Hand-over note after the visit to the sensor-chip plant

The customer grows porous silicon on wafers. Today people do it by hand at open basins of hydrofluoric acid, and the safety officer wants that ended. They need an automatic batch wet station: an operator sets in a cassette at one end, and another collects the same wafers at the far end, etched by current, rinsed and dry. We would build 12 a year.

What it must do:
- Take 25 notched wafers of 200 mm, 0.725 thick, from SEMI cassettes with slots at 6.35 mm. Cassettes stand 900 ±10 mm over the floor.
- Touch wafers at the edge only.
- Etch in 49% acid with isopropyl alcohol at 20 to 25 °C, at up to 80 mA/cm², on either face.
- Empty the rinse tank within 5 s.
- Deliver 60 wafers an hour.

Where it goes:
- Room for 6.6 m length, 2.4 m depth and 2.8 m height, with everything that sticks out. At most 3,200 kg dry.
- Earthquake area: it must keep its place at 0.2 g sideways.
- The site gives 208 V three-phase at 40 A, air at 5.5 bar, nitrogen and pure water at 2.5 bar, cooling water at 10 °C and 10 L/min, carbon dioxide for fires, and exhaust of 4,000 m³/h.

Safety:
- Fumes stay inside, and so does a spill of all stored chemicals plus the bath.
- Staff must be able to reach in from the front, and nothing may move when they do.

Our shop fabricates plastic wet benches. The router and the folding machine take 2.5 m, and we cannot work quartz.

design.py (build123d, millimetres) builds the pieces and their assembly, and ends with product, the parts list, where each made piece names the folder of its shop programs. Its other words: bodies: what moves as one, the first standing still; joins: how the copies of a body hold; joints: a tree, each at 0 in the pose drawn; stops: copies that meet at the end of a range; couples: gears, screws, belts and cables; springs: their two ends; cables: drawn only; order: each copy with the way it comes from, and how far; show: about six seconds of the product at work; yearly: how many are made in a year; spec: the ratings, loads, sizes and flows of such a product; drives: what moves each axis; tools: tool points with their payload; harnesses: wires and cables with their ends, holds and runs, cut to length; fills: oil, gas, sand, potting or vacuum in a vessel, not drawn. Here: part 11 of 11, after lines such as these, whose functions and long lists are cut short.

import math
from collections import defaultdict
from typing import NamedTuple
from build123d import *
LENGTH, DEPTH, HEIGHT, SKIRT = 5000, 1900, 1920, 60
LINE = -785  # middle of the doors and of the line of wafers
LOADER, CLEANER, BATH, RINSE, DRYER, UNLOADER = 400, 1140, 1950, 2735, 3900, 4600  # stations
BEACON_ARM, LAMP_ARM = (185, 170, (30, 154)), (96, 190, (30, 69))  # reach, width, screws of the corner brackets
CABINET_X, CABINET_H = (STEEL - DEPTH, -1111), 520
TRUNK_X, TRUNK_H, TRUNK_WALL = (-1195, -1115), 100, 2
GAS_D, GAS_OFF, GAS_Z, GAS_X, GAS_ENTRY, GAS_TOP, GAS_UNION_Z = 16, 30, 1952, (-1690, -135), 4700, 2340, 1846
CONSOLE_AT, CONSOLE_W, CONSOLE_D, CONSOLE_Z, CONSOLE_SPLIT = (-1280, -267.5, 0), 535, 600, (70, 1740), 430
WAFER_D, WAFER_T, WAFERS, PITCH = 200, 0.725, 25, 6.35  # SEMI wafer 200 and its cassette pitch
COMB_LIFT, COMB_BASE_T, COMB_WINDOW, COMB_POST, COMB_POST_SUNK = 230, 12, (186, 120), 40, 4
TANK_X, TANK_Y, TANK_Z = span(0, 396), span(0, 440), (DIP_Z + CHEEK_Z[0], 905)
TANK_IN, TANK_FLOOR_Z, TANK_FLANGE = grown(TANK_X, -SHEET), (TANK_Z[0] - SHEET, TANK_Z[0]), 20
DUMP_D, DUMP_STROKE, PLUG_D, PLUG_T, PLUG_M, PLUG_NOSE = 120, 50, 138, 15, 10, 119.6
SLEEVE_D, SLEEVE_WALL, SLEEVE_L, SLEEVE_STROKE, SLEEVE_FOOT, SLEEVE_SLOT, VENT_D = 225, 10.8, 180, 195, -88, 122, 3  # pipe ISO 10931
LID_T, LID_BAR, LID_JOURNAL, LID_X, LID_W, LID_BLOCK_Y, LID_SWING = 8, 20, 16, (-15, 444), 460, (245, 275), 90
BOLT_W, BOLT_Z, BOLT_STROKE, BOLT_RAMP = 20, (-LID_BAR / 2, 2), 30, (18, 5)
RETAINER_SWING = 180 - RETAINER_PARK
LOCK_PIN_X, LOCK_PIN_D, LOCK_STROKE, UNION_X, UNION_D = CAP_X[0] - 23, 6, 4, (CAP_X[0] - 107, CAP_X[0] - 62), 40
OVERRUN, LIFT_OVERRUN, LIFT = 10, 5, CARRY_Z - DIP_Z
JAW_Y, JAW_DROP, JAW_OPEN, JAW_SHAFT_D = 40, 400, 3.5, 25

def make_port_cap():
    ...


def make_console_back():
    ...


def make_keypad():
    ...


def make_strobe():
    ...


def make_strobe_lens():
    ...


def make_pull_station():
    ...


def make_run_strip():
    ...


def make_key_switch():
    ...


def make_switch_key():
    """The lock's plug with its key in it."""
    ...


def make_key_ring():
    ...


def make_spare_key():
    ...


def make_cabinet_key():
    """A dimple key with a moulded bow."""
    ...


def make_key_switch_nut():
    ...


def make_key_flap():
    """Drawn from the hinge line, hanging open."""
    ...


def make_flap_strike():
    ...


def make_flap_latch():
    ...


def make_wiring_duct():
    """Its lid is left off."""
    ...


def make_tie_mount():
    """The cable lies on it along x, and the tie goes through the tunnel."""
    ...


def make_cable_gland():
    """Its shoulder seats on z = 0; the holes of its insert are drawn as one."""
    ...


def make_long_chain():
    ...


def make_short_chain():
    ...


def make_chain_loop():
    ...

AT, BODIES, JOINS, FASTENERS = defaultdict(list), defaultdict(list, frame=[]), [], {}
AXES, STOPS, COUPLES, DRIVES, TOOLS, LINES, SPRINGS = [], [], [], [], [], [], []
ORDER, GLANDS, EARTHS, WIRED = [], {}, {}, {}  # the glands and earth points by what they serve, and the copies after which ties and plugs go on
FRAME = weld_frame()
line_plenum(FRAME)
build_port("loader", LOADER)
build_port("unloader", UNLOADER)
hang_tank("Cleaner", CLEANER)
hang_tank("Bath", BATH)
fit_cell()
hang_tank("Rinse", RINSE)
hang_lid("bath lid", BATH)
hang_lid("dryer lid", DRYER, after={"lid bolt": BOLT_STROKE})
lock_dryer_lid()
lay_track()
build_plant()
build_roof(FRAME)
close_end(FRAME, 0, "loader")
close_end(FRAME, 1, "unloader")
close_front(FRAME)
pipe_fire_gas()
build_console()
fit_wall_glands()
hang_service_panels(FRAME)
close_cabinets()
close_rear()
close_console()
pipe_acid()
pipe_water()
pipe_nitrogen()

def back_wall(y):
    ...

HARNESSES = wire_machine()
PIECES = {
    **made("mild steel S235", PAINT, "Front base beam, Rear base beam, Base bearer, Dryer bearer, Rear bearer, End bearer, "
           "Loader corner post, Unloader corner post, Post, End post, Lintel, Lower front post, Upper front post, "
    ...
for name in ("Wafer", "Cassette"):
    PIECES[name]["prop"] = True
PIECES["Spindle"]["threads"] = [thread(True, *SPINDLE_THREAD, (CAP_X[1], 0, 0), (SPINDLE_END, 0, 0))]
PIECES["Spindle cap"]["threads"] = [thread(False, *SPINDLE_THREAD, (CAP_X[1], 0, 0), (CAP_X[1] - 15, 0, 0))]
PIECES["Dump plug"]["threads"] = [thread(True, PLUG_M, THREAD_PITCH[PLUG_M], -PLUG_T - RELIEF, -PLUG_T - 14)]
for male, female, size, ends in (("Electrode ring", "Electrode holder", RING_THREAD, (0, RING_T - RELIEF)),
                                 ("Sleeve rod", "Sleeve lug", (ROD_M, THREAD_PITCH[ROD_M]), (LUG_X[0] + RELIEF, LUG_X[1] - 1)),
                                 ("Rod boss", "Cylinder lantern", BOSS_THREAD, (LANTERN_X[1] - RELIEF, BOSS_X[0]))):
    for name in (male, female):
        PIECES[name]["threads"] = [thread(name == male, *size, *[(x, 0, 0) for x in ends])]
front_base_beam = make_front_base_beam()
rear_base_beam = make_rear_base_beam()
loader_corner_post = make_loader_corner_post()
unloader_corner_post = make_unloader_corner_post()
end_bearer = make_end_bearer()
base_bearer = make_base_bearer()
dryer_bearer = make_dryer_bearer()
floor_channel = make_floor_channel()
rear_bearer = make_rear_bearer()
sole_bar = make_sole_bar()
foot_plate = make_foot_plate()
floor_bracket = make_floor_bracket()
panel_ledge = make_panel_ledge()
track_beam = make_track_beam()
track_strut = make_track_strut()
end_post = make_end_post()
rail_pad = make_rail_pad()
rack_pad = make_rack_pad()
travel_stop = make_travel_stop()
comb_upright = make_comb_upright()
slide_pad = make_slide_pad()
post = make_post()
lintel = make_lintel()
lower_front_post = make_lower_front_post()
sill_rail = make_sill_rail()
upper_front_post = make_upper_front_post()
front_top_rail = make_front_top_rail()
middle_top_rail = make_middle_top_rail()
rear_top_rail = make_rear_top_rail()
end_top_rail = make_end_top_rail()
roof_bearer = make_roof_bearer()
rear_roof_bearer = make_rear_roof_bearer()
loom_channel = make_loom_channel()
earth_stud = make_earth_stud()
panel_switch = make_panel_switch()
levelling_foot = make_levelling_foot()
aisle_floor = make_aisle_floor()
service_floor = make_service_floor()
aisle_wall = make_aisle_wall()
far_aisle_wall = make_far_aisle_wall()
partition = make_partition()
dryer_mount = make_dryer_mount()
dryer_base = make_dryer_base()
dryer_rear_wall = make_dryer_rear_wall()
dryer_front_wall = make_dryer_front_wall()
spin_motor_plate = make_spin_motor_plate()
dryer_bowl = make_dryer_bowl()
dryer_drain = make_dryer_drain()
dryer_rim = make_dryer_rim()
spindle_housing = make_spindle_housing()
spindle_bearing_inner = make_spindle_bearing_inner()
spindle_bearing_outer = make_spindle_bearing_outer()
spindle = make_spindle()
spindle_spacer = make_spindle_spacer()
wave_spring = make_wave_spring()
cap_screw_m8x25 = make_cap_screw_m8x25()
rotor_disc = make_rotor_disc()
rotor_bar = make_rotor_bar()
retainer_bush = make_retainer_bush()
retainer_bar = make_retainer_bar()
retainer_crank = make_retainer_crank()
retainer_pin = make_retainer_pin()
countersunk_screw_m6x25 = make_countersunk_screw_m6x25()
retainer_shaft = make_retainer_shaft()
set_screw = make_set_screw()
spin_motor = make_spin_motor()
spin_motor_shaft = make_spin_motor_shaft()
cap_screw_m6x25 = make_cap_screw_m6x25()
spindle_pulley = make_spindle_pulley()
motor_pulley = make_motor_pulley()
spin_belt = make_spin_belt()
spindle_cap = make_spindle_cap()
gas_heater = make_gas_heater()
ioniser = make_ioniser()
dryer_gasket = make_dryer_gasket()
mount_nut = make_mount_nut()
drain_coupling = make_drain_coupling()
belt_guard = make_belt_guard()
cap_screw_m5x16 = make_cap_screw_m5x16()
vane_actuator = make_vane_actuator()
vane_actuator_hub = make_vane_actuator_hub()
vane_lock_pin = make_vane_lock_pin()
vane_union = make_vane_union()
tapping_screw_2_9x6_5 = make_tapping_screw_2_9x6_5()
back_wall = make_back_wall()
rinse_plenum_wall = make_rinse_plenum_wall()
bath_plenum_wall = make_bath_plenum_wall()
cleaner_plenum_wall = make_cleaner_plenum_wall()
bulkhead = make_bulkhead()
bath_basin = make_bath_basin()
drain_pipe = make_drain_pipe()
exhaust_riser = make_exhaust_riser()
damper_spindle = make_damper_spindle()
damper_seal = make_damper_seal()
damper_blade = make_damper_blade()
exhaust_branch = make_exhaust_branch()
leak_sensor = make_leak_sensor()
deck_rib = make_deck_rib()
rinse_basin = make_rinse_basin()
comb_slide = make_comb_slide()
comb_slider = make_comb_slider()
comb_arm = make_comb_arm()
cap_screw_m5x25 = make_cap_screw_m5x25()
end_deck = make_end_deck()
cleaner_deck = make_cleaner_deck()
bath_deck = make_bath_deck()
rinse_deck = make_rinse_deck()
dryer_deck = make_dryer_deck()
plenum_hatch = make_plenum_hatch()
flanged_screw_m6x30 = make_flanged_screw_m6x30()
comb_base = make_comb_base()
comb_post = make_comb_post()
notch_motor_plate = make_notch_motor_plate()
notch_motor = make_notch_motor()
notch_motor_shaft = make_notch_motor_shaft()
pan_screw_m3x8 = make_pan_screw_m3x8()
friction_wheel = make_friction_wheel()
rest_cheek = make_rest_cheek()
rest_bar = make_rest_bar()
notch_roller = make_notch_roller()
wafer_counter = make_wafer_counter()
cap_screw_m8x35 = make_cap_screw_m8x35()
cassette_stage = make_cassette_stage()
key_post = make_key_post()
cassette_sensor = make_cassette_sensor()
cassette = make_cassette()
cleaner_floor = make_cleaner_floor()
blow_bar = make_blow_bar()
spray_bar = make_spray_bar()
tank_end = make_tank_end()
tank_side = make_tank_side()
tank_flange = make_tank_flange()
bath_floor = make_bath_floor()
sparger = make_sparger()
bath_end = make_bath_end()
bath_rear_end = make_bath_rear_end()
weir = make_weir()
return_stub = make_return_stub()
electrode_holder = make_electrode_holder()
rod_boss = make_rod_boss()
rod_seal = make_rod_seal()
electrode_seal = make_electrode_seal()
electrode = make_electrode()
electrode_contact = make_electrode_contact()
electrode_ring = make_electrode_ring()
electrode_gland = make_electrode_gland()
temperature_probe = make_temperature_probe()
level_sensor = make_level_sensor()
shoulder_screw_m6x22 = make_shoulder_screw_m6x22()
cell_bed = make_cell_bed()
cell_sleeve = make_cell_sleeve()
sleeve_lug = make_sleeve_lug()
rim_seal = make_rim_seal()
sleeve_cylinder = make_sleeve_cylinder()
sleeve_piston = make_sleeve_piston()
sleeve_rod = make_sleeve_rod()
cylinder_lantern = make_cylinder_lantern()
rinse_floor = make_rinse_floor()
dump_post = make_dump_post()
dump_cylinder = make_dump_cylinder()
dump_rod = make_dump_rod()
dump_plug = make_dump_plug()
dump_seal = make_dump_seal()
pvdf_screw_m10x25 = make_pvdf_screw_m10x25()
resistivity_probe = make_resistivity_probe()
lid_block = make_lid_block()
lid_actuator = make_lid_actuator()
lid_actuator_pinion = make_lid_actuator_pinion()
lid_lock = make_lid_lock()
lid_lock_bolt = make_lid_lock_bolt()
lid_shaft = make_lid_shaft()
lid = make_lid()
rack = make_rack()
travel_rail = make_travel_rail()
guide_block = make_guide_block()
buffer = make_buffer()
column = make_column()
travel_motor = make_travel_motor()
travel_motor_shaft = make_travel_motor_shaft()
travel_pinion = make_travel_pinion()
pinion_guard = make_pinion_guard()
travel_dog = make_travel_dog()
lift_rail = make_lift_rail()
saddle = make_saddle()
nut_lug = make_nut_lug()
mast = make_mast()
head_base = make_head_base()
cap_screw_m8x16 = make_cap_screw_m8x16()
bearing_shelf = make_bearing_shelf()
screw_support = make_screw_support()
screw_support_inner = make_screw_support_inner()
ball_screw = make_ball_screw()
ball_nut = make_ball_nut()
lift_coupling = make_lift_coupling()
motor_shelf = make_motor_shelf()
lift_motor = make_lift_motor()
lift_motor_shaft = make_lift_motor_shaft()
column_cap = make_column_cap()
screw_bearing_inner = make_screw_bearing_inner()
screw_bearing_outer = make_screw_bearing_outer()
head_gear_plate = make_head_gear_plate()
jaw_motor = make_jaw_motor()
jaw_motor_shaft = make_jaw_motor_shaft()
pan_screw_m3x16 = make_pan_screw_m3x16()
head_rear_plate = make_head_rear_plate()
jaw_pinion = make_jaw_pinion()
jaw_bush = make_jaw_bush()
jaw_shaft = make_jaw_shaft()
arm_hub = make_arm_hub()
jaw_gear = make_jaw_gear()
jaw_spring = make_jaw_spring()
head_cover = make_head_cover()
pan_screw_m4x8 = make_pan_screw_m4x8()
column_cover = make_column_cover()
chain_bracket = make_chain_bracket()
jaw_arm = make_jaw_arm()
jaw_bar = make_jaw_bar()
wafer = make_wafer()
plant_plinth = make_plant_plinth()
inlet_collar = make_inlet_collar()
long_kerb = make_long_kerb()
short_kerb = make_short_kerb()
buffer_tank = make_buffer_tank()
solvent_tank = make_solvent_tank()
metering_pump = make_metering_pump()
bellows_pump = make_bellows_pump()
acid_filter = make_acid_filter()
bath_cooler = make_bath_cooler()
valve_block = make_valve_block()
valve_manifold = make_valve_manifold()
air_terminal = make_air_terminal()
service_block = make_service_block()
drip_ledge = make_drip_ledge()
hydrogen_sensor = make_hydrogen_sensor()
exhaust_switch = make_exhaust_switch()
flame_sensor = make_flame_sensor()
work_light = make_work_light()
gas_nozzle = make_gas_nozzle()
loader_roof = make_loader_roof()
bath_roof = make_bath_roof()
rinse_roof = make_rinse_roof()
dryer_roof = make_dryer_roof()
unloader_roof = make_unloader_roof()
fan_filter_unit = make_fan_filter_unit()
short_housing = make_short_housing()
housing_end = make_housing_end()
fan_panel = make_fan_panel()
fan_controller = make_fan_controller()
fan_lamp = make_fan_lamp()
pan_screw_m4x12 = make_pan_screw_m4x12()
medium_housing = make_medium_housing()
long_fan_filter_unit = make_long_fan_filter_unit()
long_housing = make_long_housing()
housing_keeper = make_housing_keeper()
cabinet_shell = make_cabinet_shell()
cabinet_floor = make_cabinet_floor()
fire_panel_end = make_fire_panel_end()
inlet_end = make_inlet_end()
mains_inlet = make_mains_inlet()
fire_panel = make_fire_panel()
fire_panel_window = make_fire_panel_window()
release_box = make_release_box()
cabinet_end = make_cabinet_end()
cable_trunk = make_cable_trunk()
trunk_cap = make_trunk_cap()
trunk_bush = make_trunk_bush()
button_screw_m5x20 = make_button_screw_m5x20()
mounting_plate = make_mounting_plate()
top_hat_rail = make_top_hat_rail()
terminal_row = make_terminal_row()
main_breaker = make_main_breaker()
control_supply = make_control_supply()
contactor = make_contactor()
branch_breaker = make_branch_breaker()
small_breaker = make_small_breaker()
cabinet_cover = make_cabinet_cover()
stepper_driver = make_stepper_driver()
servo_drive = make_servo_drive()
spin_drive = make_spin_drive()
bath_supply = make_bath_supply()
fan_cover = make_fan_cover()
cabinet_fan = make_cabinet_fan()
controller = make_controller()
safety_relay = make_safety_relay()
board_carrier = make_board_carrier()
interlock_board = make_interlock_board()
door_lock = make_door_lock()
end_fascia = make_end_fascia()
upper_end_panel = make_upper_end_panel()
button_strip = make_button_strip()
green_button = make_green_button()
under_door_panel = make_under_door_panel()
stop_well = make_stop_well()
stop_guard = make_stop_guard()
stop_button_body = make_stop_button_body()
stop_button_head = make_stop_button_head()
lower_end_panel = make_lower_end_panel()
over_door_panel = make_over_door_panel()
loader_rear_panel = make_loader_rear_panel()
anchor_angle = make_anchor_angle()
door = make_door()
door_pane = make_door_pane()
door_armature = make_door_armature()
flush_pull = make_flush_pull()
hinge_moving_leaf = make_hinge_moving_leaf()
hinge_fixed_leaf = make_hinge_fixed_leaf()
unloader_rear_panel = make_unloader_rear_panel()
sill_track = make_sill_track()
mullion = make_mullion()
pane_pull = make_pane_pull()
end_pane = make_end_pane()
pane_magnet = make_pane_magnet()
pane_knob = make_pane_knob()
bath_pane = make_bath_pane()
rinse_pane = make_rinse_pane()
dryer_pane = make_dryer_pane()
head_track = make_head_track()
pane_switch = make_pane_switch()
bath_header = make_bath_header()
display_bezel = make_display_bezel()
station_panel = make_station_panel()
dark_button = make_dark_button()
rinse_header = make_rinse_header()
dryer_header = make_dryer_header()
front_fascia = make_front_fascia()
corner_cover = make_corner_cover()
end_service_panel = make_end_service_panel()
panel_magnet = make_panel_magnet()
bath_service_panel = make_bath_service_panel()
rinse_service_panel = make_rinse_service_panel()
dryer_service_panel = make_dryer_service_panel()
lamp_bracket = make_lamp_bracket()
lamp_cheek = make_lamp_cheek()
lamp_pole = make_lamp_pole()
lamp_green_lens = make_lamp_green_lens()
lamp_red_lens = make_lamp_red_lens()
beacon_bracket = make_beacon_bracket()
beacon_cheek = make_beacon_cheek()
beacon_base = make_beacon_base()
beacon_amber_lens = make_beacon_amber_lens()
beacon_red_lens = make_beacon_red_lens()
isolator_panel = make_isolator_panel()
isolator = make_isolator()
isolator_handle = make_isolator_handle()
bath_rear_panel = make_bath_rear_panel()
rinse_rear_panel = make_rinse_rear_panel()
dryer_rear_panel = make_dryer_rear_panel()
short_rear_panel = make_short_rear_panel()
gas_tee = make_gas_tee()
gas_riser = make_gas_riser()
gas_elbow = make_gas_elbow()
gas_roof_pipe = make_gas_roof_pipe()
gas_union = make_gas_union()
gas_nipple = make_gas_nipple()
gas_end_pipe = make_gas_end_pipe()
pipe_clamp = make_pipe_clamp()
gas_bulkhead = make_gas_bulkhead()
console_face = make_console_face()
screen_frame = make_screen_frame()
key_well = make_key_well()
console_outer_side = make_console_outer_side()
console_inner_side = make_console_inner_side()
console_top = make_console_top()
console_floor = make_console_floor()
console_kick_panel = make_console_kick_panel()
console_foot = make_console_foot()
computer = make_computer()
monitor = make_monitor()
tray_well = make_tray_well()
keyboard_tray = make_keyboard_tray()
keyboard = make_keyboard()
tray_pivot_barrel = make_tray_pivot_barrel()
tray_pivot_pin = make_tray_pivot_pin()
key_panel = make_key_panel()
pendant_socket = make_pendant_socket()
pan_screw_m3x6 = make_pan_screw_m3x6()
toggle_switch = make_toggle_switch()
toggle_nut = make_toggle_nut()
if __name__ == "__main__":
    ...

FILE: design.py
    key_switch = make_key_switch()
    switch_key = make_switch_key()
    key_switch_nut = make_key_switch_nut()
    spare_key = make_spare_key()
    key_ring = make_key_ring()
    cabinet_key = make_cabinet_key()
    flap_latch = make_flap_latch()
    key_flap = make_key_flap()
    flap_strike = make_flap_strike()
    keypad = make_keypad()
    strobe = make_strobe()
    strobe_lens = make_strobe_lens()
    pull_station = make_pull_station()
    run_strip = make_run_strip()
    port_cap = make_port_cap()
    console_back = make_console_back()
    wiring_duct = make_wiring_duct()
    tie_mount = make_tie_mount()
    cable_gland = make_cable_gland()
    long_chain = make_long_chain()
    short_chain = make_short_chain()
    chain_loop = make_chain_loop()

    assembly = Compound(children=[
        *[place * front_base_beam for place in AT["Front base beam"]],  # Front base beam
        *[place * rear_base_beam for place in AT["Rear base beam"]],  # Rear base beam
        *[place * loader_corner_post for place in AT["Loader corner post"]],  # Loader corner post
        *[place * unloader_corner_post for place in AT["Unloader corner post"]],  # Unloader corner post
        *[place * end_bearer for place in AT["End bearer"]],  # End bearer
        *[place * base_bearer for place in AT["Base bearer"]],  # Base bearer
        *[place * dryer_bearer for place in AT["Dryer bearer"]],  # Dryer bearer
        *[place * floor_channel for place in AT["Floor channel"]],  # Floor channel
        *[place * rear_bearer for place in AT["Rear bearer"]],  # Rear bearer
        *[place * sole_bar for place in AT["Sole bar"]],  # Sole bar
        *[place * foot_plate for place in AT["Foot plate"]],  # Foot plate
        *[place * floor_bracket for place in AT["Floor bracket"]],  # Floor bracket
        *[place * panel_ledge for place in AT["Panel ledge"]],  # Panel ledge
        *[place * track_beam for place in AT["Track beam"]],  # Track beam
        *[place * track_strut for place in AT["Track strut"]],  # Track strut
        *[place * end_post for place in AT["End post"]],  # End post
        *[place * rail_pad for place in AT["Rail pad"]],  # Rail pad
        *[place * rack_pad for place in AT["Rack pad"]],  # Rack pad
        *[place * travel_stop for place in AT["Travel stop"]],  # Travel stop
        *[place * comb_upright for place in AT["Comb upright"]],  # Comb upright
        *[place * slide_pad for place in AT["Slide pad"]],  # Slide pad
        *[place * post for place in AT["Post"]],  # Post
        *[place * lintel for place in AT["Lintel"]],  # Lintel
        *[place * lower_front_post for place in AT["Lower front post"]],  # Lower front post
        *[place * sill_rail for place in AT["Sill rail"]],  # Sill rail
        *[place * upper_front_post for place in AT["Upper front post"]],  # Upper front post
        *[place * front_top_rail for place in AT["Front top rail"]],  # Front top rail
        *[place * middle_top_rail for place in AT["Middle top rail"]],  # Middle top rail
        *[place * rear_top_rail for place in AT["Rear top rail"]],  # Rear top rail
        *[place * end_top_rail for place in AT["End top rail"]],  # End top rail
        *[place * roof_bearer for place in AT["Roof bearer"]],  # Roof bearer
        *[place * rear_roof_bearer for place in AT["Rear roof bearer"]],  # Rear roof bearer
        *[place * loom_channel for place in AT["Loom channel"]],  # Loom channel
        *[place * earth_stud for place in AT["Earth stud"]],  # Earth stud
        *[place * panel_switch for place in AT["Panel switch"]],  # Panel switch
        *[place * levelling_foot for place in AT["Levelling foot"]],  # Levelling foot
        *[place * aisle_floor for place in AT["Aisle floor"]],  # Aisle floor
        *[place * service_floor for place in AT["Service floor"]],  # Service floor
        *[place * aisle_wall for place in AT["Aisle wall"]],  # Aisle wall
        *[place * far_aisle_wall for place in AT["Far aisle wall"]],  # Far aisle wall
        *[place * partition for place in AT["Partition"]],  # Partition
        *[place * dryer_mount for place in AT["Dryer mount"]],  # Dryer mount
        *[place * dryer_base for place in AT["Dryer base"]],  # Dryer base
        *[place * dryer_rear_wall for place in AT["Dryer rear wall"]],  # Dryer rear wall
        *[place * dryer_front_wall for place in AT["Dryer front wall"]],  # Dryer front wall
        *[place * spin_motor_plate for place in AT["Spin motor plate"]],  # Spin motor plate
        *[place * dryer_bowl for place in AT["Dryer bowl"]],  # Dryer bowl
        *[place * dryer_drain for place in AT["Dryer drain"]],  # Dryer drain
        *[place * dryer_rim for place in AT["Dryer rim"]],  # Dryer rim
        *[place * spindle_housing for place in AT["Spindle housing"]],  # Spindle housing
        *[place * spindle_bearing_inner for place in AT["Spindle bearing inner"]],  # Spindle bearing inner
        *[place * spindle_bearing_outer for place in AT["Spindle bearing outer"]],  # Spindle bearing outer
        *[place * spindle for place in AT["Spindle"]],  # Spindle
        *[place * spindle_spacer for place in AT["Spindle spacer"]],  # Spindle spacer
        *[place * wave_spring for place in AT["Wave spring"]],  # Wave spring
        *[place * cap_screw_m8x25 for place in AT["Cap screw M8x25"]],  # Cap screw M8x25
        *[place * rotor_disc for place in AT["Rotor disc"]],  # Rotor disc
        *[place * rotor_bar for place in AT["Rotor bar"]],  # Rotor bar
        *[place * retainer_bush for place in AT["Retainer bush"]],  # Retainer bush
        *[place * retainer_bar for place in AT["Retainer bar"]],  # Retainer bar
        *[place * retainer_crank for place in AT["Retainer crank"]],  # Retainer crank
        *[place * retainer_pin for place in AT["Retainer pin"]],  # Retainer pin
        *[place * countersunk_screw_m6x25 for place in AT["Countersunk screw M6x25"]],  # Countersunk screw M6x25
        *[place * retainer_shaft for place in AT["Retainer shaft"]],  # Retainer shaft
        *[place * set_screw for place in AT["Set screw"]],  # Set screw
        *[place * spin_motor for place in AT["Spin motor"]],  # Spin motor
        *[place * spin_motor_shaft for place in AT["Spin motor shaft"]],  # Spin motor shaft
        *[place * cap_screw_m6x25 for place in AT["Cap screw M6x25"]],  # Cap screw M6x25
        *[place * spindle_pulley for place in AT["Spindle pulley"]],  # Spindle pulley
        *[place * motor_pulley for place in AT["Motor pulley"]],  # Motor pulley
        *[place * spin_belt for place in AT["Spin belt"]],  # Spin belt
        *[place * spindle_cap for place in AT["Spindle cap"]],  # Spindle cap
        *[place * gas_heater for place in AT["Gas heater"]],  # Gas heater
        *[place * ioniser for place in AT["Ioniser"]],  # Ioniser
        *[place * dryer_gasket for place in AT["Dryer gasket"]],  # Dryer gasket
        *[place * mount_nut for place in AT["Mount nut"]],  # Mount nut
        *[place * drain_coupling for place in AT["Drain coupling"]],  # Drain coupling
        *[place * belt_guard for place in AT["Belt guard"]],  # Belt guard
        *[place * cap_screw_m5x16 for place in AT["Cap screw M5x16"]],  # Cap screw M5x16
        *[place * vane_actuator for place in AT["Vane actuator"]],  # Vane actuator
        *[place * vane_actuator_hub for place in AT["Vane actuator hub"]],  # Vane actuator hub
        *[place * vane_lock_pin for place in AT["Vane lock pin"]],  # Vane lock pin
        *[place * vane_union for place in AT["Vane union"]],  # Vane union
        *[place * tapping_screw_2_9x6_5 for place in AT["Tapping screw 2.9x6.5"]],  # Tapping screw 2.9x6.5
        *[place * back_wall for place in AT["Back wall"]],  # Back wall
        *[place * rinse_plenum_wall for place in AT["Rinse plenum wall"]],  # Rinse plenum wall
        *[place * bath_plenum_wall for place in AT["Bath plenum wall"]],  # Bath plenum wall
        *[place * cleaner_plenum_wall for place in AT["Cleaner plenum wall"]],  # Cleaner plenum wall
        *[place * bulkhead for place in AT["Bulkhead"]],  # Bulkhead
        *[place * bath_basin for place in AT["Bath basin"]],  # Bath basin
        *[place * drain_pipe for place in AT["Drain pipe"]],  # Drain pipe
        *[place * exhaust_riser for place in AT["Exhaust riser"]],  # Exhaust riser
        *[place * damper_spindle for place in AT["Damper spindle"]],  # Damper spindle
        *[place * damper_seal for place in AT["Damper seal"]],  # Damper seal
        *[place * damper_blade for place in AT["Damper blade"]],  # Damper blade
        *[place * exhaust_branch for place in AT["Exhaust branch"]],  # Exhaust branch
        *[place * leak_sensor for place in AT["Leak sensor"]],  # Leak sensor
        *[place * deck_rib for place in AT["Deck rib"]],  # Deck rib
        *[place * rinse_basin for place in AT["Rinse basin"]],  # Rinse basin
        *[place * comb_slide for place in AT["Comb slide"]],  # Comb slide
        *[place * comb_slider for place in AT["Comb slider"]],  # Comb slider
        *[place * comb_arm for place in AT["Comb arm"]],  # Comb arm
        *[place * cap_screw_m5x25 for place in AT["Cap screw M5x25"]],  # Cap screw M5x25
        *[place * end_deck for place in AT["End deck"]],  # End deck
        *[place * cleaner_deck for place in AT["Cleaner deck"]],  # Cleaner deck
        *[place * bath_deck for place in AT["Bath deck"]],  # Bath deck
        *[place * rinse_deck for place in AT["Rinse deck"]],  # Rinse deck
        *[place * dryer_deck for place in AT["Dryer deck"]],  # Dryer deck
        *[place * plenum_hatch for place in AT["Plenum hatch"]],  # Plenum hatch
        *[place * flanged_screw_m6x30 for place in AT["Flanged screw M6x30"]],  # Flanged screw M6x30
        *[place * comb_base for place in AT["Comb base"]],  # Comb base
        *[place * comb_post for place in AT["Comb post"]],  # Comb post
        *[place * notch_motor_plate for place in AT["Notch motor plate"]],  # Notch motor plate
        *[place * notch_motor for place in AT["Notch motor"]],  # Notch motor
        *[place * notch_motor_shaft for place in AT["Notch motor shaft"]],  # Notch motor shaft
        *[place * pan_screw_m3x8 for place in AT["Pan screw M3x8"]],  # Pan screw M3x8
        *[place * friction_wheel for place in AT["Friction wheel"]],  # Friction wheel
        *[place * rest_cheek for place in AT["Rest cheek"]],  # Rest cheek
        *[place * rest_bar for place in AT["Rest bar"]],  # Rest bar
        *[place * notch_roller for place in AT["Notch roller"]],  # Notch roller
        *[place * wafer_counter for place in AT["Wafer counter"]],  # Wafer counter
        *[place * cap_screw_m8x35 for place in AT["Cap screw M8x35"]],  # Cap screw M8x35
        *[place * cassette_stage for place in AT["Cassette stage"]],  # Cassette stage
        *[place * key_post for place in AT["Key post"]],  # Key post
        *[place * cassette_sensor for place in AT["Cassette sensor"]],  # Cassette sensor
        *[place * cassette for place in AT["Cassette"]],  # Cassette
        *[place * cleaner_floor for place in AT["Cleaner floor"]],  # Cleaner floor
        *[place * blow_bar for place in AT["Blow bar"]],  # Blow bar
        *[place * spray_bar for place in AT["Spray bar"]],  # Spray bar
        *[place * tank_end for place in AT["Tank end"]],  # Tank end
        *[place * tank_side for place in AT["Tank side"]],  # Tank side
        *[place * tank_flange for place in AT["Tank flange"]],  # Tank flange
        *[place * bath_floor for place in AT["Bath floor"]],  # Bath floor
        *[place * sparger for place in AT["Sparger"]],  # Sparger
        *[place * bath_end for place in AT["Bath end"]],  # Bath end
        *[place * bath_rear_end for place in AT["Bath rear end"]],  # Bath rear end
        *[place * weir for place in AT["Weir"]],  # Weir
        *[place * return_stub for place in AT["Return stub"]],  # Return stub
        *[place * electrode_holder for place in AT["Electrode holder"]],  # Electrode holder
        *[place * rod_boss for place in AT["Rod boss"]],  # Rod boss
        *[place * rod_seal for place in AT["Rod seal"]],  # Rod seal
        *[place * electrode_seal for place in AT["Electrode seal"]],  # Electrode seal
        *[place * electrode for place in AT["Electrode"]],  # Electrode
        *[place * electrode_contact for place in AT["Electrode contact"]],  # Electrode contact
        *[place * electrode_ring for place in AT["Electrode ring"]],  # Electrode ring
        *[place * electrode_gland for place in AT["Electrode gland"]],  # Electrode gland
        *[place * temperature_probe for place in AT["Temperature probe"]],  # Temperature probe
        *[place * level_sensor for place in AT["Level sensor"]],  # Level sensor
        *[place * shoulder_screw_m6x22 for place in AT["Shoulder screw M6x22"]],  # Shoulder screw M6x22
        *[place * cell_bed for place in AT["Cell bed"]],  # Cell bed
        *[place * cell_sleeve for place in AT["Cell sleeve"]],  # Cell sleeve
        *[place * sleeve_lug for place in AT["Sleeve lug"]],  # Sleeve lug
        *[place * rim_seal for place in AT["Rim seal"]],  # Rim seal
        *[place * sleeve_cylinder for place in AT["Sleeve cylinder"]],  # Sleeve cylinder
        *[place * sleeve_piston for place in AT["Sleeve piston"]],  # Sleeve piston
        *[place * sleeve_rod for place in AT["Sleeve rod"]],  # Sleeve rod
        *[place * cylinder_lantern for place in AT["Cylinder lantern"]],  # Cylinder lantern
        *[place * rinse_floor for place in AT["Rinse floor"]],  # Rinse floor
        *[place * dump_post for place in AT["Dump post"]],  # Dump post
        *[place * dump_cylinder for place in AT["Dump cylinder"]],  # Dump cylinder
        *[place * dump_rod for place in AT["Dump rod"]],  # Dump rod
        *[place * dump_plug for place in AT["Dump plug"]],  # Dump plug
        *[place * dump_seal for place in AT["Dump seal"]],  # Dump seal
        *[place * pvdf_screw_m10x25 for place in AT["PVDF screw M10x25"]],  # PVDF screw M10x25
        *[place * resistivity_probe for place in AT["Resistivity probe"]],  # Resistivity probe
        *[place * lid_block for place in AT["Lid block"]],  # Lid block
        *[place * lid_actuator for place in AT["Lid actuator"]],  # Lid actuator
        *[place * lid_actuator_pinion for place in AT["Lid actuator pinion"]],  # Lid actuator pinion
        *[place * lid_lock for place in AT["Lid lock"]],  # Lid lock
        *[place * lid_lock_bolt for place in AT["Lid lock bolt"]],  # Lid lock bolt
        *[place * lid_shaft for place in AT["Lid shaft"]],  # Lid shaft
        *[place * lid for place in AT["Lid"]],  # Lid
        *[place * rack for place in AT["Rack"]],  # Rack
        *[place * travel_rail for place in AT["Travel rail"]],  # Travel rail
        *[place * guide_block for place in AT["Guide block"]],  # Guide block
        *[place * buffer for place in AT["Buffer"]],  # Buffer
        *[place * column for place in AT["Column"]],  # Column
        *[place * travel_motor for place in AT["Travel motor"]],  # Travel motor
        *[place * travel_motor_shaft for place in AT["Travel motor shaft"]],  # Travel motor shaft
        *[place * travel_pinion for place in AT["Travel pinion"]],  # Travel pinion
        *[place * pinion_guard for place in AT["Pinion guard"]],  # Pinion guard
        *[place * travel_dog for place in AT["Travel dog"]],  # Travel dog
        *[place * lift_rail for place in AT["Lift rail"]],  # Lift rail
        *[place * saddle for place in AT["Saddle"]],  # Saddle
        *[place * nut_lug for place in AT["Nut lug"]],  # Nut lug
        *[place * mast for place in AT["Mast"]],  # Mast
        *[place * head_base for place in AT["Head base"]],  # Head base
        *[place * cap_screw_m8x16 for place in AT["Cap screw M8x16"]],  # Cap screw M8x16
        *[place * bearing_shelf for place in AT["Bearing shelf"]],  # Bearing shelf
        *[place * screw_support for place in AT["Screw support"]],  # Screw support
        *[place * screw_support_inner for place in AT["Screw support inner"]],  # Screw support inner
        *[place * ball_screw for place in AT["Ball screw"]],  # Ball screw
        *[place * ball_nut for place in AT["Ball nut"]],  # Ball nut
        *[place * lift_coupling for place in AT["Lift coupling"]],  # Lift coupling
        *[place * motor_shelf for place in AT["Motor shelf"]],  # Motor shelf
        *[place * lift_motor for place in AT["Lift motor"]],  # Lift motor
        *[place * lift_motor_shaft for place in AT["Lift motor shaft"]],  # Lift motor shaft
        *[place * column_cap for place in AT["Column cap"]],  # Column cap
        *[place * screw_bearing_inner for place in AT["Screw bearing inner"]],  # Screw bearing inner
        *[place * screw_bearing_outer for place in AT["Screw bearing outer"]],  # Screw bearing outer
        *[place * head_gear_plate for place in AT["Head gear plate"]],  # Head gear plate
        *[place * jaw_motor for place in AT["Jaw motor"]],  # Jaw motor
        *[place * jaw_motor_shaft for place in AT["Jaw motor shaft"]],  # Jaw motor shaft
        *[place * pan_screw_m3x16 for place in AT["Pan screw M3x16"]],  # Pan screw M3x16
        *[place * head_rear_plate for place in AT["Head rear plate"]],  # Head rear plate
        *[place * jaw_pinion for place in AT["Jaw pinion"]],  # Jaw pinion
        *[place * jaw_bush for place in AT["Jaw bush"]],  # Jaw bush
        *[place * jaw_shaft for place in AT["Jaw shaft"]],  # Jaw shaft
        *[place * arm_hub for place in AT["Arm hub"]],  # Arm hub
        *[place * jaw_gear for place in AT["Jaw gear"]],  # Jaw gear
        *[place * jaw_spring for place in AT["Jaw spring"]],  # Jaw spring
        *[place * head_cover for place in AT["Head cover"]],  # Head cover
        *[place * pan_screw_m4x8 for place in AT["Pan screw M4x8"]],  # Pan screw M4x8
        *[place * column_cover for place in AT["Column cover"]],  # Column cover
        *[place * chain_bracket for place in AT["Chain bracket"]],  # Chain bracket
        *[place * jaw_arm for place in AT["Jaw arm"]],  # Jaw arm
        *[place * jaw_bar for place in AT["Jaw bar"]],  # Jaw bar
        *[place * wafer for place in AT["Wafer"]],  # Wafer
        *[place * plant_plinth for place in AT["Plant plinth"]],  # Plant plinth
        *[place * inlet_collar for place in AT["Inlet collar"]],  # Inlet collar
        *[place * long_kerb for place in AT["Long kerb"]],  # Long kerb
        *[place * short_kerb for place in AT["Short kerb"]],  # Short kerb
        *[place * buffer_tank for place in AT["Buffer tank"]],  # Buffer tank
        *[place * solvent_tank for place in AT["Solvent tank"]],  # Solvent tank
        *[place * metering_pump for place in AT["Metering pump"]],  # Metering pump
        *[place * bellows_pump for place in AT["Bellows pump"]],  # Bellows pump
        *[place * acid_filter for place in AT["Acid filter"]],  # Acid filter
        *[place * bath_cooler for place in AT["Bath cooler"]],  # Bath cooler
        *[place * valve_block for place in AT["Valve block"]],  # Valve block
        *[place * valve_manifold for place in AT["Valve manifold"]],  # Valve manifold
        *[place * air_terminal for place in AT["Air terminal"]],  # Air terminal
        *[place * service_block for place in AT["Service block"]],  # Service block
        *[place * drip_ledge for place in AT["Drip ledge"]],  # Drip ledge
        *[place * hydrogen_sensor for place in AT["Hydrogen sensor"]],  # Hydrogen sensor
        *[place * exhaust_switch for place in AT["Exhaust switch"]],  # Exhaust switch
        *[place * flame_sensor for place in AT["Flame sensor"]],  # Flame sensor
        *[place * work_light for place in AT["Work light"]],  # Work light
        *[place * gas_nozzle for place in AT["Gas nozzle"]],  # Gas nozzle
        *[place * loader_roof for place in AT["Loader roof"]],  # Loader roof
        *[place * bath_roof for place in AT["Bath roof"]],  # Bath roof
        *[place * rinse_roof for place in AT["Rinse roof"]],  # Rinse roof
        *[place * dryer_roof for place in AT["Dryer roof"]],  # Dryer roof
        *[place * unloader_roof for place in AT["Unloader roof"]],  # Unloader roof
        *[place * fan_filter_unit for place in AT["Fan filter unit"]],  # Fan filter unit
        *[place * short_housing for place in AT["Short housing"]],  # Short housing
        *[place * housing_end for place in AT["Housing end"]],  # Housing end
        *[place * fan_panel for place in AT["Fan panel"]],  # Fan panel
        *[place * fan_controller for place in AT["Fan controller"]],  # Fan controller
        *[place * fan_lamp for place in AT["Fan lamp"]],  # Fan lamp
        *[place * pan_screw_m4x12 for place in AT["Pan screw M4x12"]],  # Pan screw M4x12
        *[place * medium_housing for place in AT["Medium housing"]],  # Medium housing
        *[place * long_fan_filter_unit for place in AT["Long fan filter unit"]],  # Long fan filter unit
        *[place * long_housing for place in AT["Long housing"]],  # Long housing
        *[place * housing_keeper for place in AT["Housing keeper"]],  # Housing keeper
        *[place * cabinet_shell for place in AT["Cabinet shell"]],  # Cabinet shell
        *[place * cabinet_floor for place in AT["Cabinet floor"]],  # Cabinet floor
        *[place * fire_panel_end for place in AT["Fire panel end"]],  # Fire panel end
        *[place * inlet_end for place in AT["Inlet end"]],  # Inlet end
        *[place * mains_inlet for place in AT["Mains inlet"]],  # Mains inlet
        *[place * fire_panel for place in AT["Fire panel"]],  # Fire panel
        *[place * fire_panel_window for place in AT["Fire panel window"]],  # Fire panel window
        *[place * release_box for place in AT["Release box"]],  # Release box
        *[place * cabinet_end for place in AT["Cabinet end"]],  # Cabinet end
        *[place * cable_trunk for place in AT["Cable trunk"]],  # Cable trunk
        *[place * trunk_cap for place in AT["Trunk cap"]],  # Trunk cap
        *[place * trunk_bush for place in AT["Trunk bush"]],  # Trunk bush
        *[place * button_screw_m5x20 for place in AT["Button screw M5x20"]],  # Button screw M5x20
        *[place * mounting_plate for place in AT["Mounting plate"]],  # Mounting plate
        *[place * top_hat_rail for place in AT["Top hat rail"]],  # Top hat rail
        *[place * terminal_row for place in AT["Terminal row"]],  # Terminal row
        *[place * main_breaker for place in AT["Main breaker"]],  # Main breaker
        *[place * control_supply for place in AT["Control supply"]],  # Control supply
        *[place * contactor for place in AT["Contactor"]],  # Contactor
        *[place * branch_breaker for place in AT["Branch breaker"]],  # Branch breaker
        *[place * small_breaker for place in AT["Small breaker"]],  # Small breaker
        *[place * cabinet_cover for place in AT["Cabinet cover"]],  # Cabinet cover
        *[place * stepper_driver for place in AT["Stepper driver"]],  # Stepper driver
        *[place * servo_drive for place in AT["Servo drive"]],  # Servo drive
        *[place * spin_drive for place in AT["Spin drive"]],  # Spin drive
        *[place * bath_supply for place in AT["Bath supply"]],  # Bath supply
        *[place * fan_cover for place in AT["Fan cover"]],  # Fan cover
        *[place * cabinet_fan for place in AT["Cabinet fan"]],  # Cabinet fan
        *[place * controller for place in AT["Controller"]],  # Controller
        *[place * safety_relay for place in AT["Safety relay"]],  # Safety relay
        *[place * board_carrier for place in AT["Board carrier"]],  # Board carrier

        *[place * interlock_board for place in AT["Interlock board"]],  # Interlock board
        *[place * door_lock for place in AT["Door lock"]],  # Door lock
        *[place * end_fascia for place in AT["End fascia"]],  # End fascia
        *[place * upper_end_panel for place in AT["Upper end panel"]],  # Upper end panel
        *[place * button_strip for place in AT["Button strip"]],  # Button strip
        *[place * green_button for place in AT["Green button"]],  # Green button
        *[place * under_door_panel for place in AT["Under door panel"]],  # Under door panel
        *[place * stop_well for place in AT["Stop well"]],  # Stop well
        *[place * stop_guard for place in AT["Stop guard"]],  # Stop guard
        *[place * stop_button_body for place in AT["Stop button body"]],  # Stop button body
        *[place * stop_button_head for place in AT["Stop button head"]],  # Stop button head
        *[place * lower_end_panel for place in AT["Lower end panel"]],  # Lower end panel
        *[place * over_door_panel for place in AT["Over door panel"]],  # Over door panel
        *[place * loader_rear_panel for place in AT["Loader rear panel"]],  # Loader rear panel
        *[place * anchor_angle for place in AT["Anchor angle"]],  # Anchor angle
        *[place * door for place in AT["Door"]],  # Door
        *[place * door_pane for place in AT["Door pane"]],  # Door pane
        *[place * door_armature for place in AT["Door armature"]],  # Door armature
        *[place * flush_pull for place in AT["Flush pull"]],  # Flush pull
        *[place * hinge_moving_leaf for place in AT["Hinge moving leaf"]],  # Hinge moving leaf
        *[place * hinge_fixed_leaf for place in AT["Hinge fixed leaf"]],  # Hinge fixed leaf
        *[place * unloader_rear_panel for place in AT["Unloader rear panel"]],  # Unloader rear panel
        *[place * sill_track for place in AT["Sill track"]],  # Sill track
        *[place * mullion for place in AT["Mullion"]],  # Mullion
        *[place * pane_pull for place in AT["Pane pull"]],  # Pane pull
        *[place * end_pane for place in AT["End pane"]],  # End pane
        *[place * pane_magnet for place in AT["Pane magnet"]],  # Pane magnet
        *[place * pane_knob for place in AT["Pane knob"]],  # Pane knob
        *[place * bath_pane for place in AT["Bath pane"]],  # Bath pane
        *[place * rinse_pane for place in AT["Rinse pane"]],  # Rinse pane
        *[place * dryer_pane for place in AT["Dryer pane"]],  # Dryer pane
        *[place * head_track for place in AT["Head track"]],  # Head track
        *[place * pane_switch for place in AT["Pane switch"]],  # Pane switch
        *[place * bath_header for place in AT["Bath header"]],  # Bath header
        *[place * display_bezel for place in AT["Display bezel"]],  # Display bezel
        *[place * station_panel for place in AT["Station panel"]],  # Station panel
        *[place * dark_button for place in AT["Dark button"]],  # Dark button
        *[place * rinse_header for place in AT["Rinse header"]],  # Rinse header
        *[place * dryer_header for place in AT["Dryer header"]],  # Dryer header
        *[place * front_fascia for place in AT["Front fascia"]],  # Front fascia
        *[place * corner_cover for place in AT["Corner cover"]],  # Corner cover
        *[place * end_service_panel for place in AT["End service panel"]],  # End service panel
        *[place * panel_magnet for place in AT["Panel magnet"]],  # Panel magnet
        *[place * bath_service_panel for place in AT["Bath service panel"]],  # Bath service panel
        *[place * rinse_service_panel for place in AT["Rinse service panel"]],  # Rinse service panel
        *[place * dryer_service_panel for place in AT["Dryer service panel"]],  # Dryer service panel
        *[place * lamp_bracket for place in AT["Lamp bracket"]],  # Lamp bracket
        *[place * lamp_cheek for place in AT["Lamp cheek"]],  # Lamp cheek
        *[place * lamp_pole for place in AT["Lamp pole"]],  # Lamp pole
        *[place * lamp_green_lens for place in AT["Lamp green lens"]],  # Lamp green lens
        *[place * lamp_red_lens for place in AT["Lamp red lens"]],  # Lamp red lens
        *[place * beacon_bracket for place in AT["Beacon bracket"]],  # Beacon bracket
        *[place * beacon_cheek for place in AT["Beacon cheek"]],  # Beacon cheek
        *[place * beacon_base for place in AT["Beacon base"]],  # Beacon base
        *[place * beacon_amber_lens for place in AT["Beacon amber lens"]],  # Beacon amber lens
        *[place * beacon_red_lens for place in AT["Beacon red lens"]],  # Beacon red lens
        *[place * isolator_panel for place in AT["Isolator panel"]],  # Isolator panel
        *[place * isolator for place in AT["Isolator"]],  # Isolator
        *[place * isolator_handle for place in AT["Isolator handle"]],  # Isolator handle
        *[place * bath_rear_panel for place in AT["Bath rear panel"]],  # Bath rear panel
        *[place * rinse_rear_panel for place in AT["Rinse rear panel"]],  # Rinse rear panel
        *[place * dryer_rear_panel for place in AT["Dryer rear panel"]],  # Dryer rear panel
        *[place * short_rear_panel for place in AT["Short rear panel"]],  # Short rear panel
        *[place * gas_tee for place in AT["Gas tee"]],  # Gas tee
        *[place * gas_riser for place in AT["Gas riser"]],  # Gas riser
        *[place * gas_elbow for place in AT["Gas elbow"]],  # Gas elbow
        *[place * gas_roof_pipe for place in AT["Gas roof pipe"]],  # Gas roof pipe
        *[place * gas_union for place in AT["Gas union"]],  # Gas union
        *[place * gas_nipple for place in AT["Gas nipple"]],  # Gas nipple
        *[place * gas_end_pipe for place in AT["Gas end pipe"]],  # Gas end pipe
        *[place * pipe_clamp for place in AT["Pipe clamp"]],  # Pipe clamp
        *[place * gas_bulkhead for place in AT["Gas bulkhead"]],  # Gas bulkhead
        *[place * console_face for place in AT["Console face"]],  # Console face
        *[place * screen_frame for place in AT["Screen frame"]],  # Screen frame
        *[place * key_well for place in AT["Key well"]],  # Key well
        *[place * console_outer_side for place in AT["Console outer side"]],  # Console outer side
        *[place * console_inner_side for place in AT["Console inner side"]],  # Console inner side
        *[place * console_top for place in AT["Console top"]],  # Console top
        *[place * console_floor for place in AT["Console floor"]],  # Console floor
        *[place * console_kick_panel for place in AT["Console kick panel"]],  # Console kick panel
        *[place * console_foot for place in AT["Console foot"]],  # Console foot
        *[place * computer for place in AT["Computer"]],  # Computer
        *[place * monitor for place in AT["Monitor"]],  # Monitor
        *[place * tray_well for place in AT["Tray well"]],  # Tray well
        *[place * keyboard_tray for place in AT["Keyboard tray"]],  # Keyboard tray
        *[place * keyboard for place in AT["Keyboard"]],  # Keyboard
        *[place * tray_pivot_barrel for place in AT["Tray pivot barrel"]],  # Tray pivot barrel
        *[place * tray_pivot_pin for place in AT["Tray pivot pin"]],  # Tray pivot pin
        *[place * key_panel for place in AT["Key panel"]],  # Key panel
        *[place * pendant_socket for place in AT["Pendant socket"]],  # Pendant socket
        *[place * pan_screw_m3x6 for place in AT["Pan screw M3x6"]],  # Pan screw M3x6
        *[place * toggle_switch for place in AT["Toggle switch"]],  # Toggle switch
        *[place * toggle_nut for place in AT["Toggle nut"]],  # Toggle nut
        *[place * key_switch for place in AT["Key switch"]],  # Key switch
        *[place * switch_key for place in AT["Switch key"]],  # Switch key
        *[place * key_switch_nut for place in AT["Key switch nut"]],  # Key switch nut
        *[place * spare_key for place in AT["Spare key"]],  # Spare key
        *[place * key_ring for place in AT["Key ring"]],  # Key ring
        *[place * cabinet_key for place in AT["Cabinet key"]],  # Cabinet key
        *[place * flap_latch for place in AT["Flap latch"]],  # Flap latch
        *[place * key_flap for place in AT["Key flap"]],  # Key flap
        *[place * flap_strike for place in AT["Flap strike"]],  # Flap strike
        *[place * keypad for place in AT["Keypad"]],  # Keypad
        *[place * strobe for place in AT["Strobe"]],  # Strobe
        *[place * strobe_lens for place in AT["Strobe lens"]],  # Strobe lens
        *[place * pull_station for place in AT["Pull station"]],  # Pull station
        *[place * run_strip for place in AT["Run strip"]],  # Run strip
        *[place * port_cap for place in AT["Port cap"]],  # Port cap
        *[place * console_back for place in AT["Console back"]],  # Console back
        *[place * wiring_duct for place in AT["Wiring duct"]],  # Wiring duct
        *[place * tie_mount for place in AT["Tie mount"]],  # Tie mount
        *[place * cable_gland for place in AT["Cable gland"]],  # Cable gland
        *[place * long_chain for place in AT["Long chain"]],  # Long chain
        *[place * short_chain for place in AT["Short chain"]],  # Short chain
        *[place * chain_loop for place in AT["Chain loop"]],  # Chain loop
    ])

product = {
    "name": "Batch wet station for 200 mm wafers",
    "yearly": 12,
    "pieces": PIECES,
    "bodies": dict(BODIES),
    "joins": JOINS,
    "joints": AXES,
    "stops": STOPS,
    "couples": COUPLES,
    "drives": DRIVES,
    "springs": SPRINGS,
    "tools": TOOLS,
    # Supplies: the site's three-phase 208 V, 40 A is plugged into the mains inlet, and goes in 16 mm2 over the isolator on the rear panel to the main breaker.
    # Ahead of the two contactors, so that they run on after a stop: the 24 V, 20 A supply, and on a C6 the filter fans, cabinet fan and computer (4 A).
    # The exhaust switch, set to 70 Pa, holds the filter fans' contactor: without draught they stop.
    # Behind them: servo drives (17 A) and bath supply (16 A; out 100 V, 30 A in 10 mm2) on a C20 and 4 mm2 each, the heater (2.4 A) on a C6.
    # Fuse terminals part the 24 V: logic 4 A; monitor and fire panel 2 A each; motion 10 A, and behind it 8 A for steppers and brakes and 4 A for pumps and valves;
    # outputs 10 A, and behind it 2 A for each station's sensors. The controller's outputs limit their own current. A bridge in the row earths the 0 V.
    # Two servo drives of two axes: travel and lift of each robot. Spin drive: the dryer's motor. Each servo motor has a screened cable for power and brake, and one for its encoder.
    # Stepper driver 1: both jaw motors, each with a motor and a feedback cable; 2: both comb slides. Bath supply: one lead through a gland to each electrode's contact.
    # Safety relay: on two channels the five stop buttons in series, and both door locks with the eleven panes; on one the eight service panels with the interlock board.
    # It drops both contactors, whose mirror contacts it watches, the drives' torque, and the 24 V of all spring brakes, stepper drivers, notch motor, metering pumps and air valves.
    # Interlock board, 24 V 0.2 A: both leak sensors in series, the two flame sensors over the tanks in series, that of the chemical bay, the bath's level,
    # the hydrogen detector and the exhaust switch, each on a relay that reports to a signal module.
    # Signal modules: metering pumps, ioniser, notch motor, lamps and push buttons; cassette sensors, wafer counter, the switches of lids, sleeve and acid tank,
    # rinse level, resistivity and temperature probes, the cooler's valve, and the switches of retainer and lid lock:
    # the rotor starts only with the lock pin in and the lid's bolt shot, and the bolt is drawn only when its encoder stands still.
    # The solvent tank's level switch goes to the controller's isolating input, on a light blue cable of its own.
    # The work light (24 V, 1.8 A) follows its toggle on the key panel.
    # Buses: Cat6 from the controller to the console, and from drive to drive; screened pairs to the station panels, the air terminal and the pendant's socket.
    # Every cable has both leads, and on 208 V an earth core. Frame, dryer, cabinets, filter housings and solvent tank have earth wires.
    # Fluids come in at the service block. Water, 2.5 bar: its manifold to both pairs of spray bars, one rinse sparger and the bath's pump.
    # Nitrogen, 2.5 bar: its manifold to the blow bars, the other rinse sparger, the solvent tank, the dryer's labyrinth, and over heater and ioniser into its bowl.
    # Air, 5.5 bar: the air terminal to both lids, the dryer lid's lock, the cylinders of sleeve and dump valve, retainer and its lock, bellows pump and 18 diaphragm valves, which springs shut;
    # at 0.2 bar to the rim seal. Cooling water, 10 C, 10 L/min: through the bath's cooler and back. Exhaust: 4000 m3/h at 400 Pa, against 3020 from the fans.
    # Carbon dioxide comes in at the union on top of the riser, and goes to one nozzle over the bath and one in the chemical bay.
    # Acid and alcohol: fill valve, buffer tank, metering pump, dosing valve, bellows pump.
    # The bath circulates over weirs, pump, filter and cooler to the spargers and the cell's jets, and drains by the valve block.
    "harnesses": HARNESSES,
    "cables": LINES,  # the process lines without the flare union at each end, and the inner fire gas pipes
    "order": ORDER,
    "fills": [{"in": "Bath floor-1", "of": "water", "litres": 25},
              {"in": "Rinse floor-1", "of": "water", "litres": 32}],
    "show": [
        {"move": {"bath lid": LID_SWING, "retainer": RETAINER_SWING, "loader front door": 100, "loader rear door": 100, "window 4": -500, "window 5": -490}, "seconds": 0.8},
        {"move": {"retainer lock": LOCK_STROKE}, "seconds": 0.1},
        {"move": {"wet travel": BATH - CLEANER, "notch drive": 360, "spin": -1080, "bath damper": 30}, "seconds": 0.9},
        {"move": {"retainer lock": 0, "lid bolt": BOLT_STROKE}, "seconds": 0.1},
        {"move": {"wet lift": -LIFT, "retainer": 0, "dryer lid": LID_SWING}, "seconds": 0.8},
        {"move": {"wet jaws": JAW_OPEN, "dry travel": DRYER - UNLOADER, "dry jaws": JAW_OPEN, "loader comb": COMB_LIFT}, "seconds": 0.6},
        {"move": {"wet jaws": 0, "dry lift": -LIFT}, "seconds": 0.6},
        {"move": {"wet lift": 0, "dry jaws": 0, "loader comb": 0}, "seconds": 0.7},
        {"move": {"wet travel": RINSE - CLEANER, "dry lift": 0, "sleeve": SLEEVE_STROKE}, "seconds": 0.7},
        {"move": {"wet lift": -LIFT, "bath lid": 0, "dry travel": 0}, "seconds": 0.7},
        {"move": {"dump": DUMP_STROKE, "dryer lid": 0, "unloader comb": COMB_LIFT, "loader front door": 0, "loader rear door": 0}, "seconds": 0.7},
        {"move": {"lid bolt": 0}, "seconds": 0.1},
    ],
    "spec": {
        "size": [DEPTH + BEACON_ARM[0] + 34, 2 * (LENGTH + GAS_OFF) - GAS_ENTRY + 36 + CONSOLE_W, HEIGHT + CABINET_H + TRUNK_H],
        "grams": 2700000,
        "mates": [["Cassette-1", "wafer slots 200"], ["Cassette-2", "wafer slots 200"], ["Wafer-1", "wafer 200"]],
        "wafer": WAFER_D,
        "wetted": ["Bath floor-1", "Weir-1", "Weir-2", "Electrode holder-1", "Electrode holder-2", "Sparger-1", "Sparger-2", "Return stub-1", "Lid-1",
                   "Tank side-3", "Rim seal-1", "Cell bed-1", "Cell sleeve-1", "Sleeve rod-1", "Rod seal-1", "Jaw arm-1", "Jaw bar-1", "Service block-1"],
        "meets": ["HF", "IPA", "water"],
        "range_c": [20, 25],
        "rpm": 1000,
        "volts": 208,
        "watts": 12000,
        "hot": {"Gas heater-1": 60},
        "flows": [{"of": "water", "bar": 0.03, "in": [LINE, RINSE, TANK_Z[0] + 5], "out": [LINE + PLUG_D / 2 - 5, RINSE, TANK_FLOOR_Z[0] - DUMP_STROKE / 2],
                   "open": {"dump": DUMP_STROKE}, "shut": {"dump": 0}, "bore": DUMP_D / 4}],  # a gap of a quarter of the bore passes as much as the bore
        "work": [{"drive": name, "by": "motor", "out": name, "travel": travel, "newtons": newtons, "rated": rated}
                 for name, travel, newtons, rated in (("wet lift", LIFT, 300, 1430), ("dry lift", LIFT, 300, 1430),
                                                      ("wet travel", DRYER - LOADER, 150, 790), ("dry travel", UNLOADER - DRYER, 150, 790))],
    },
}
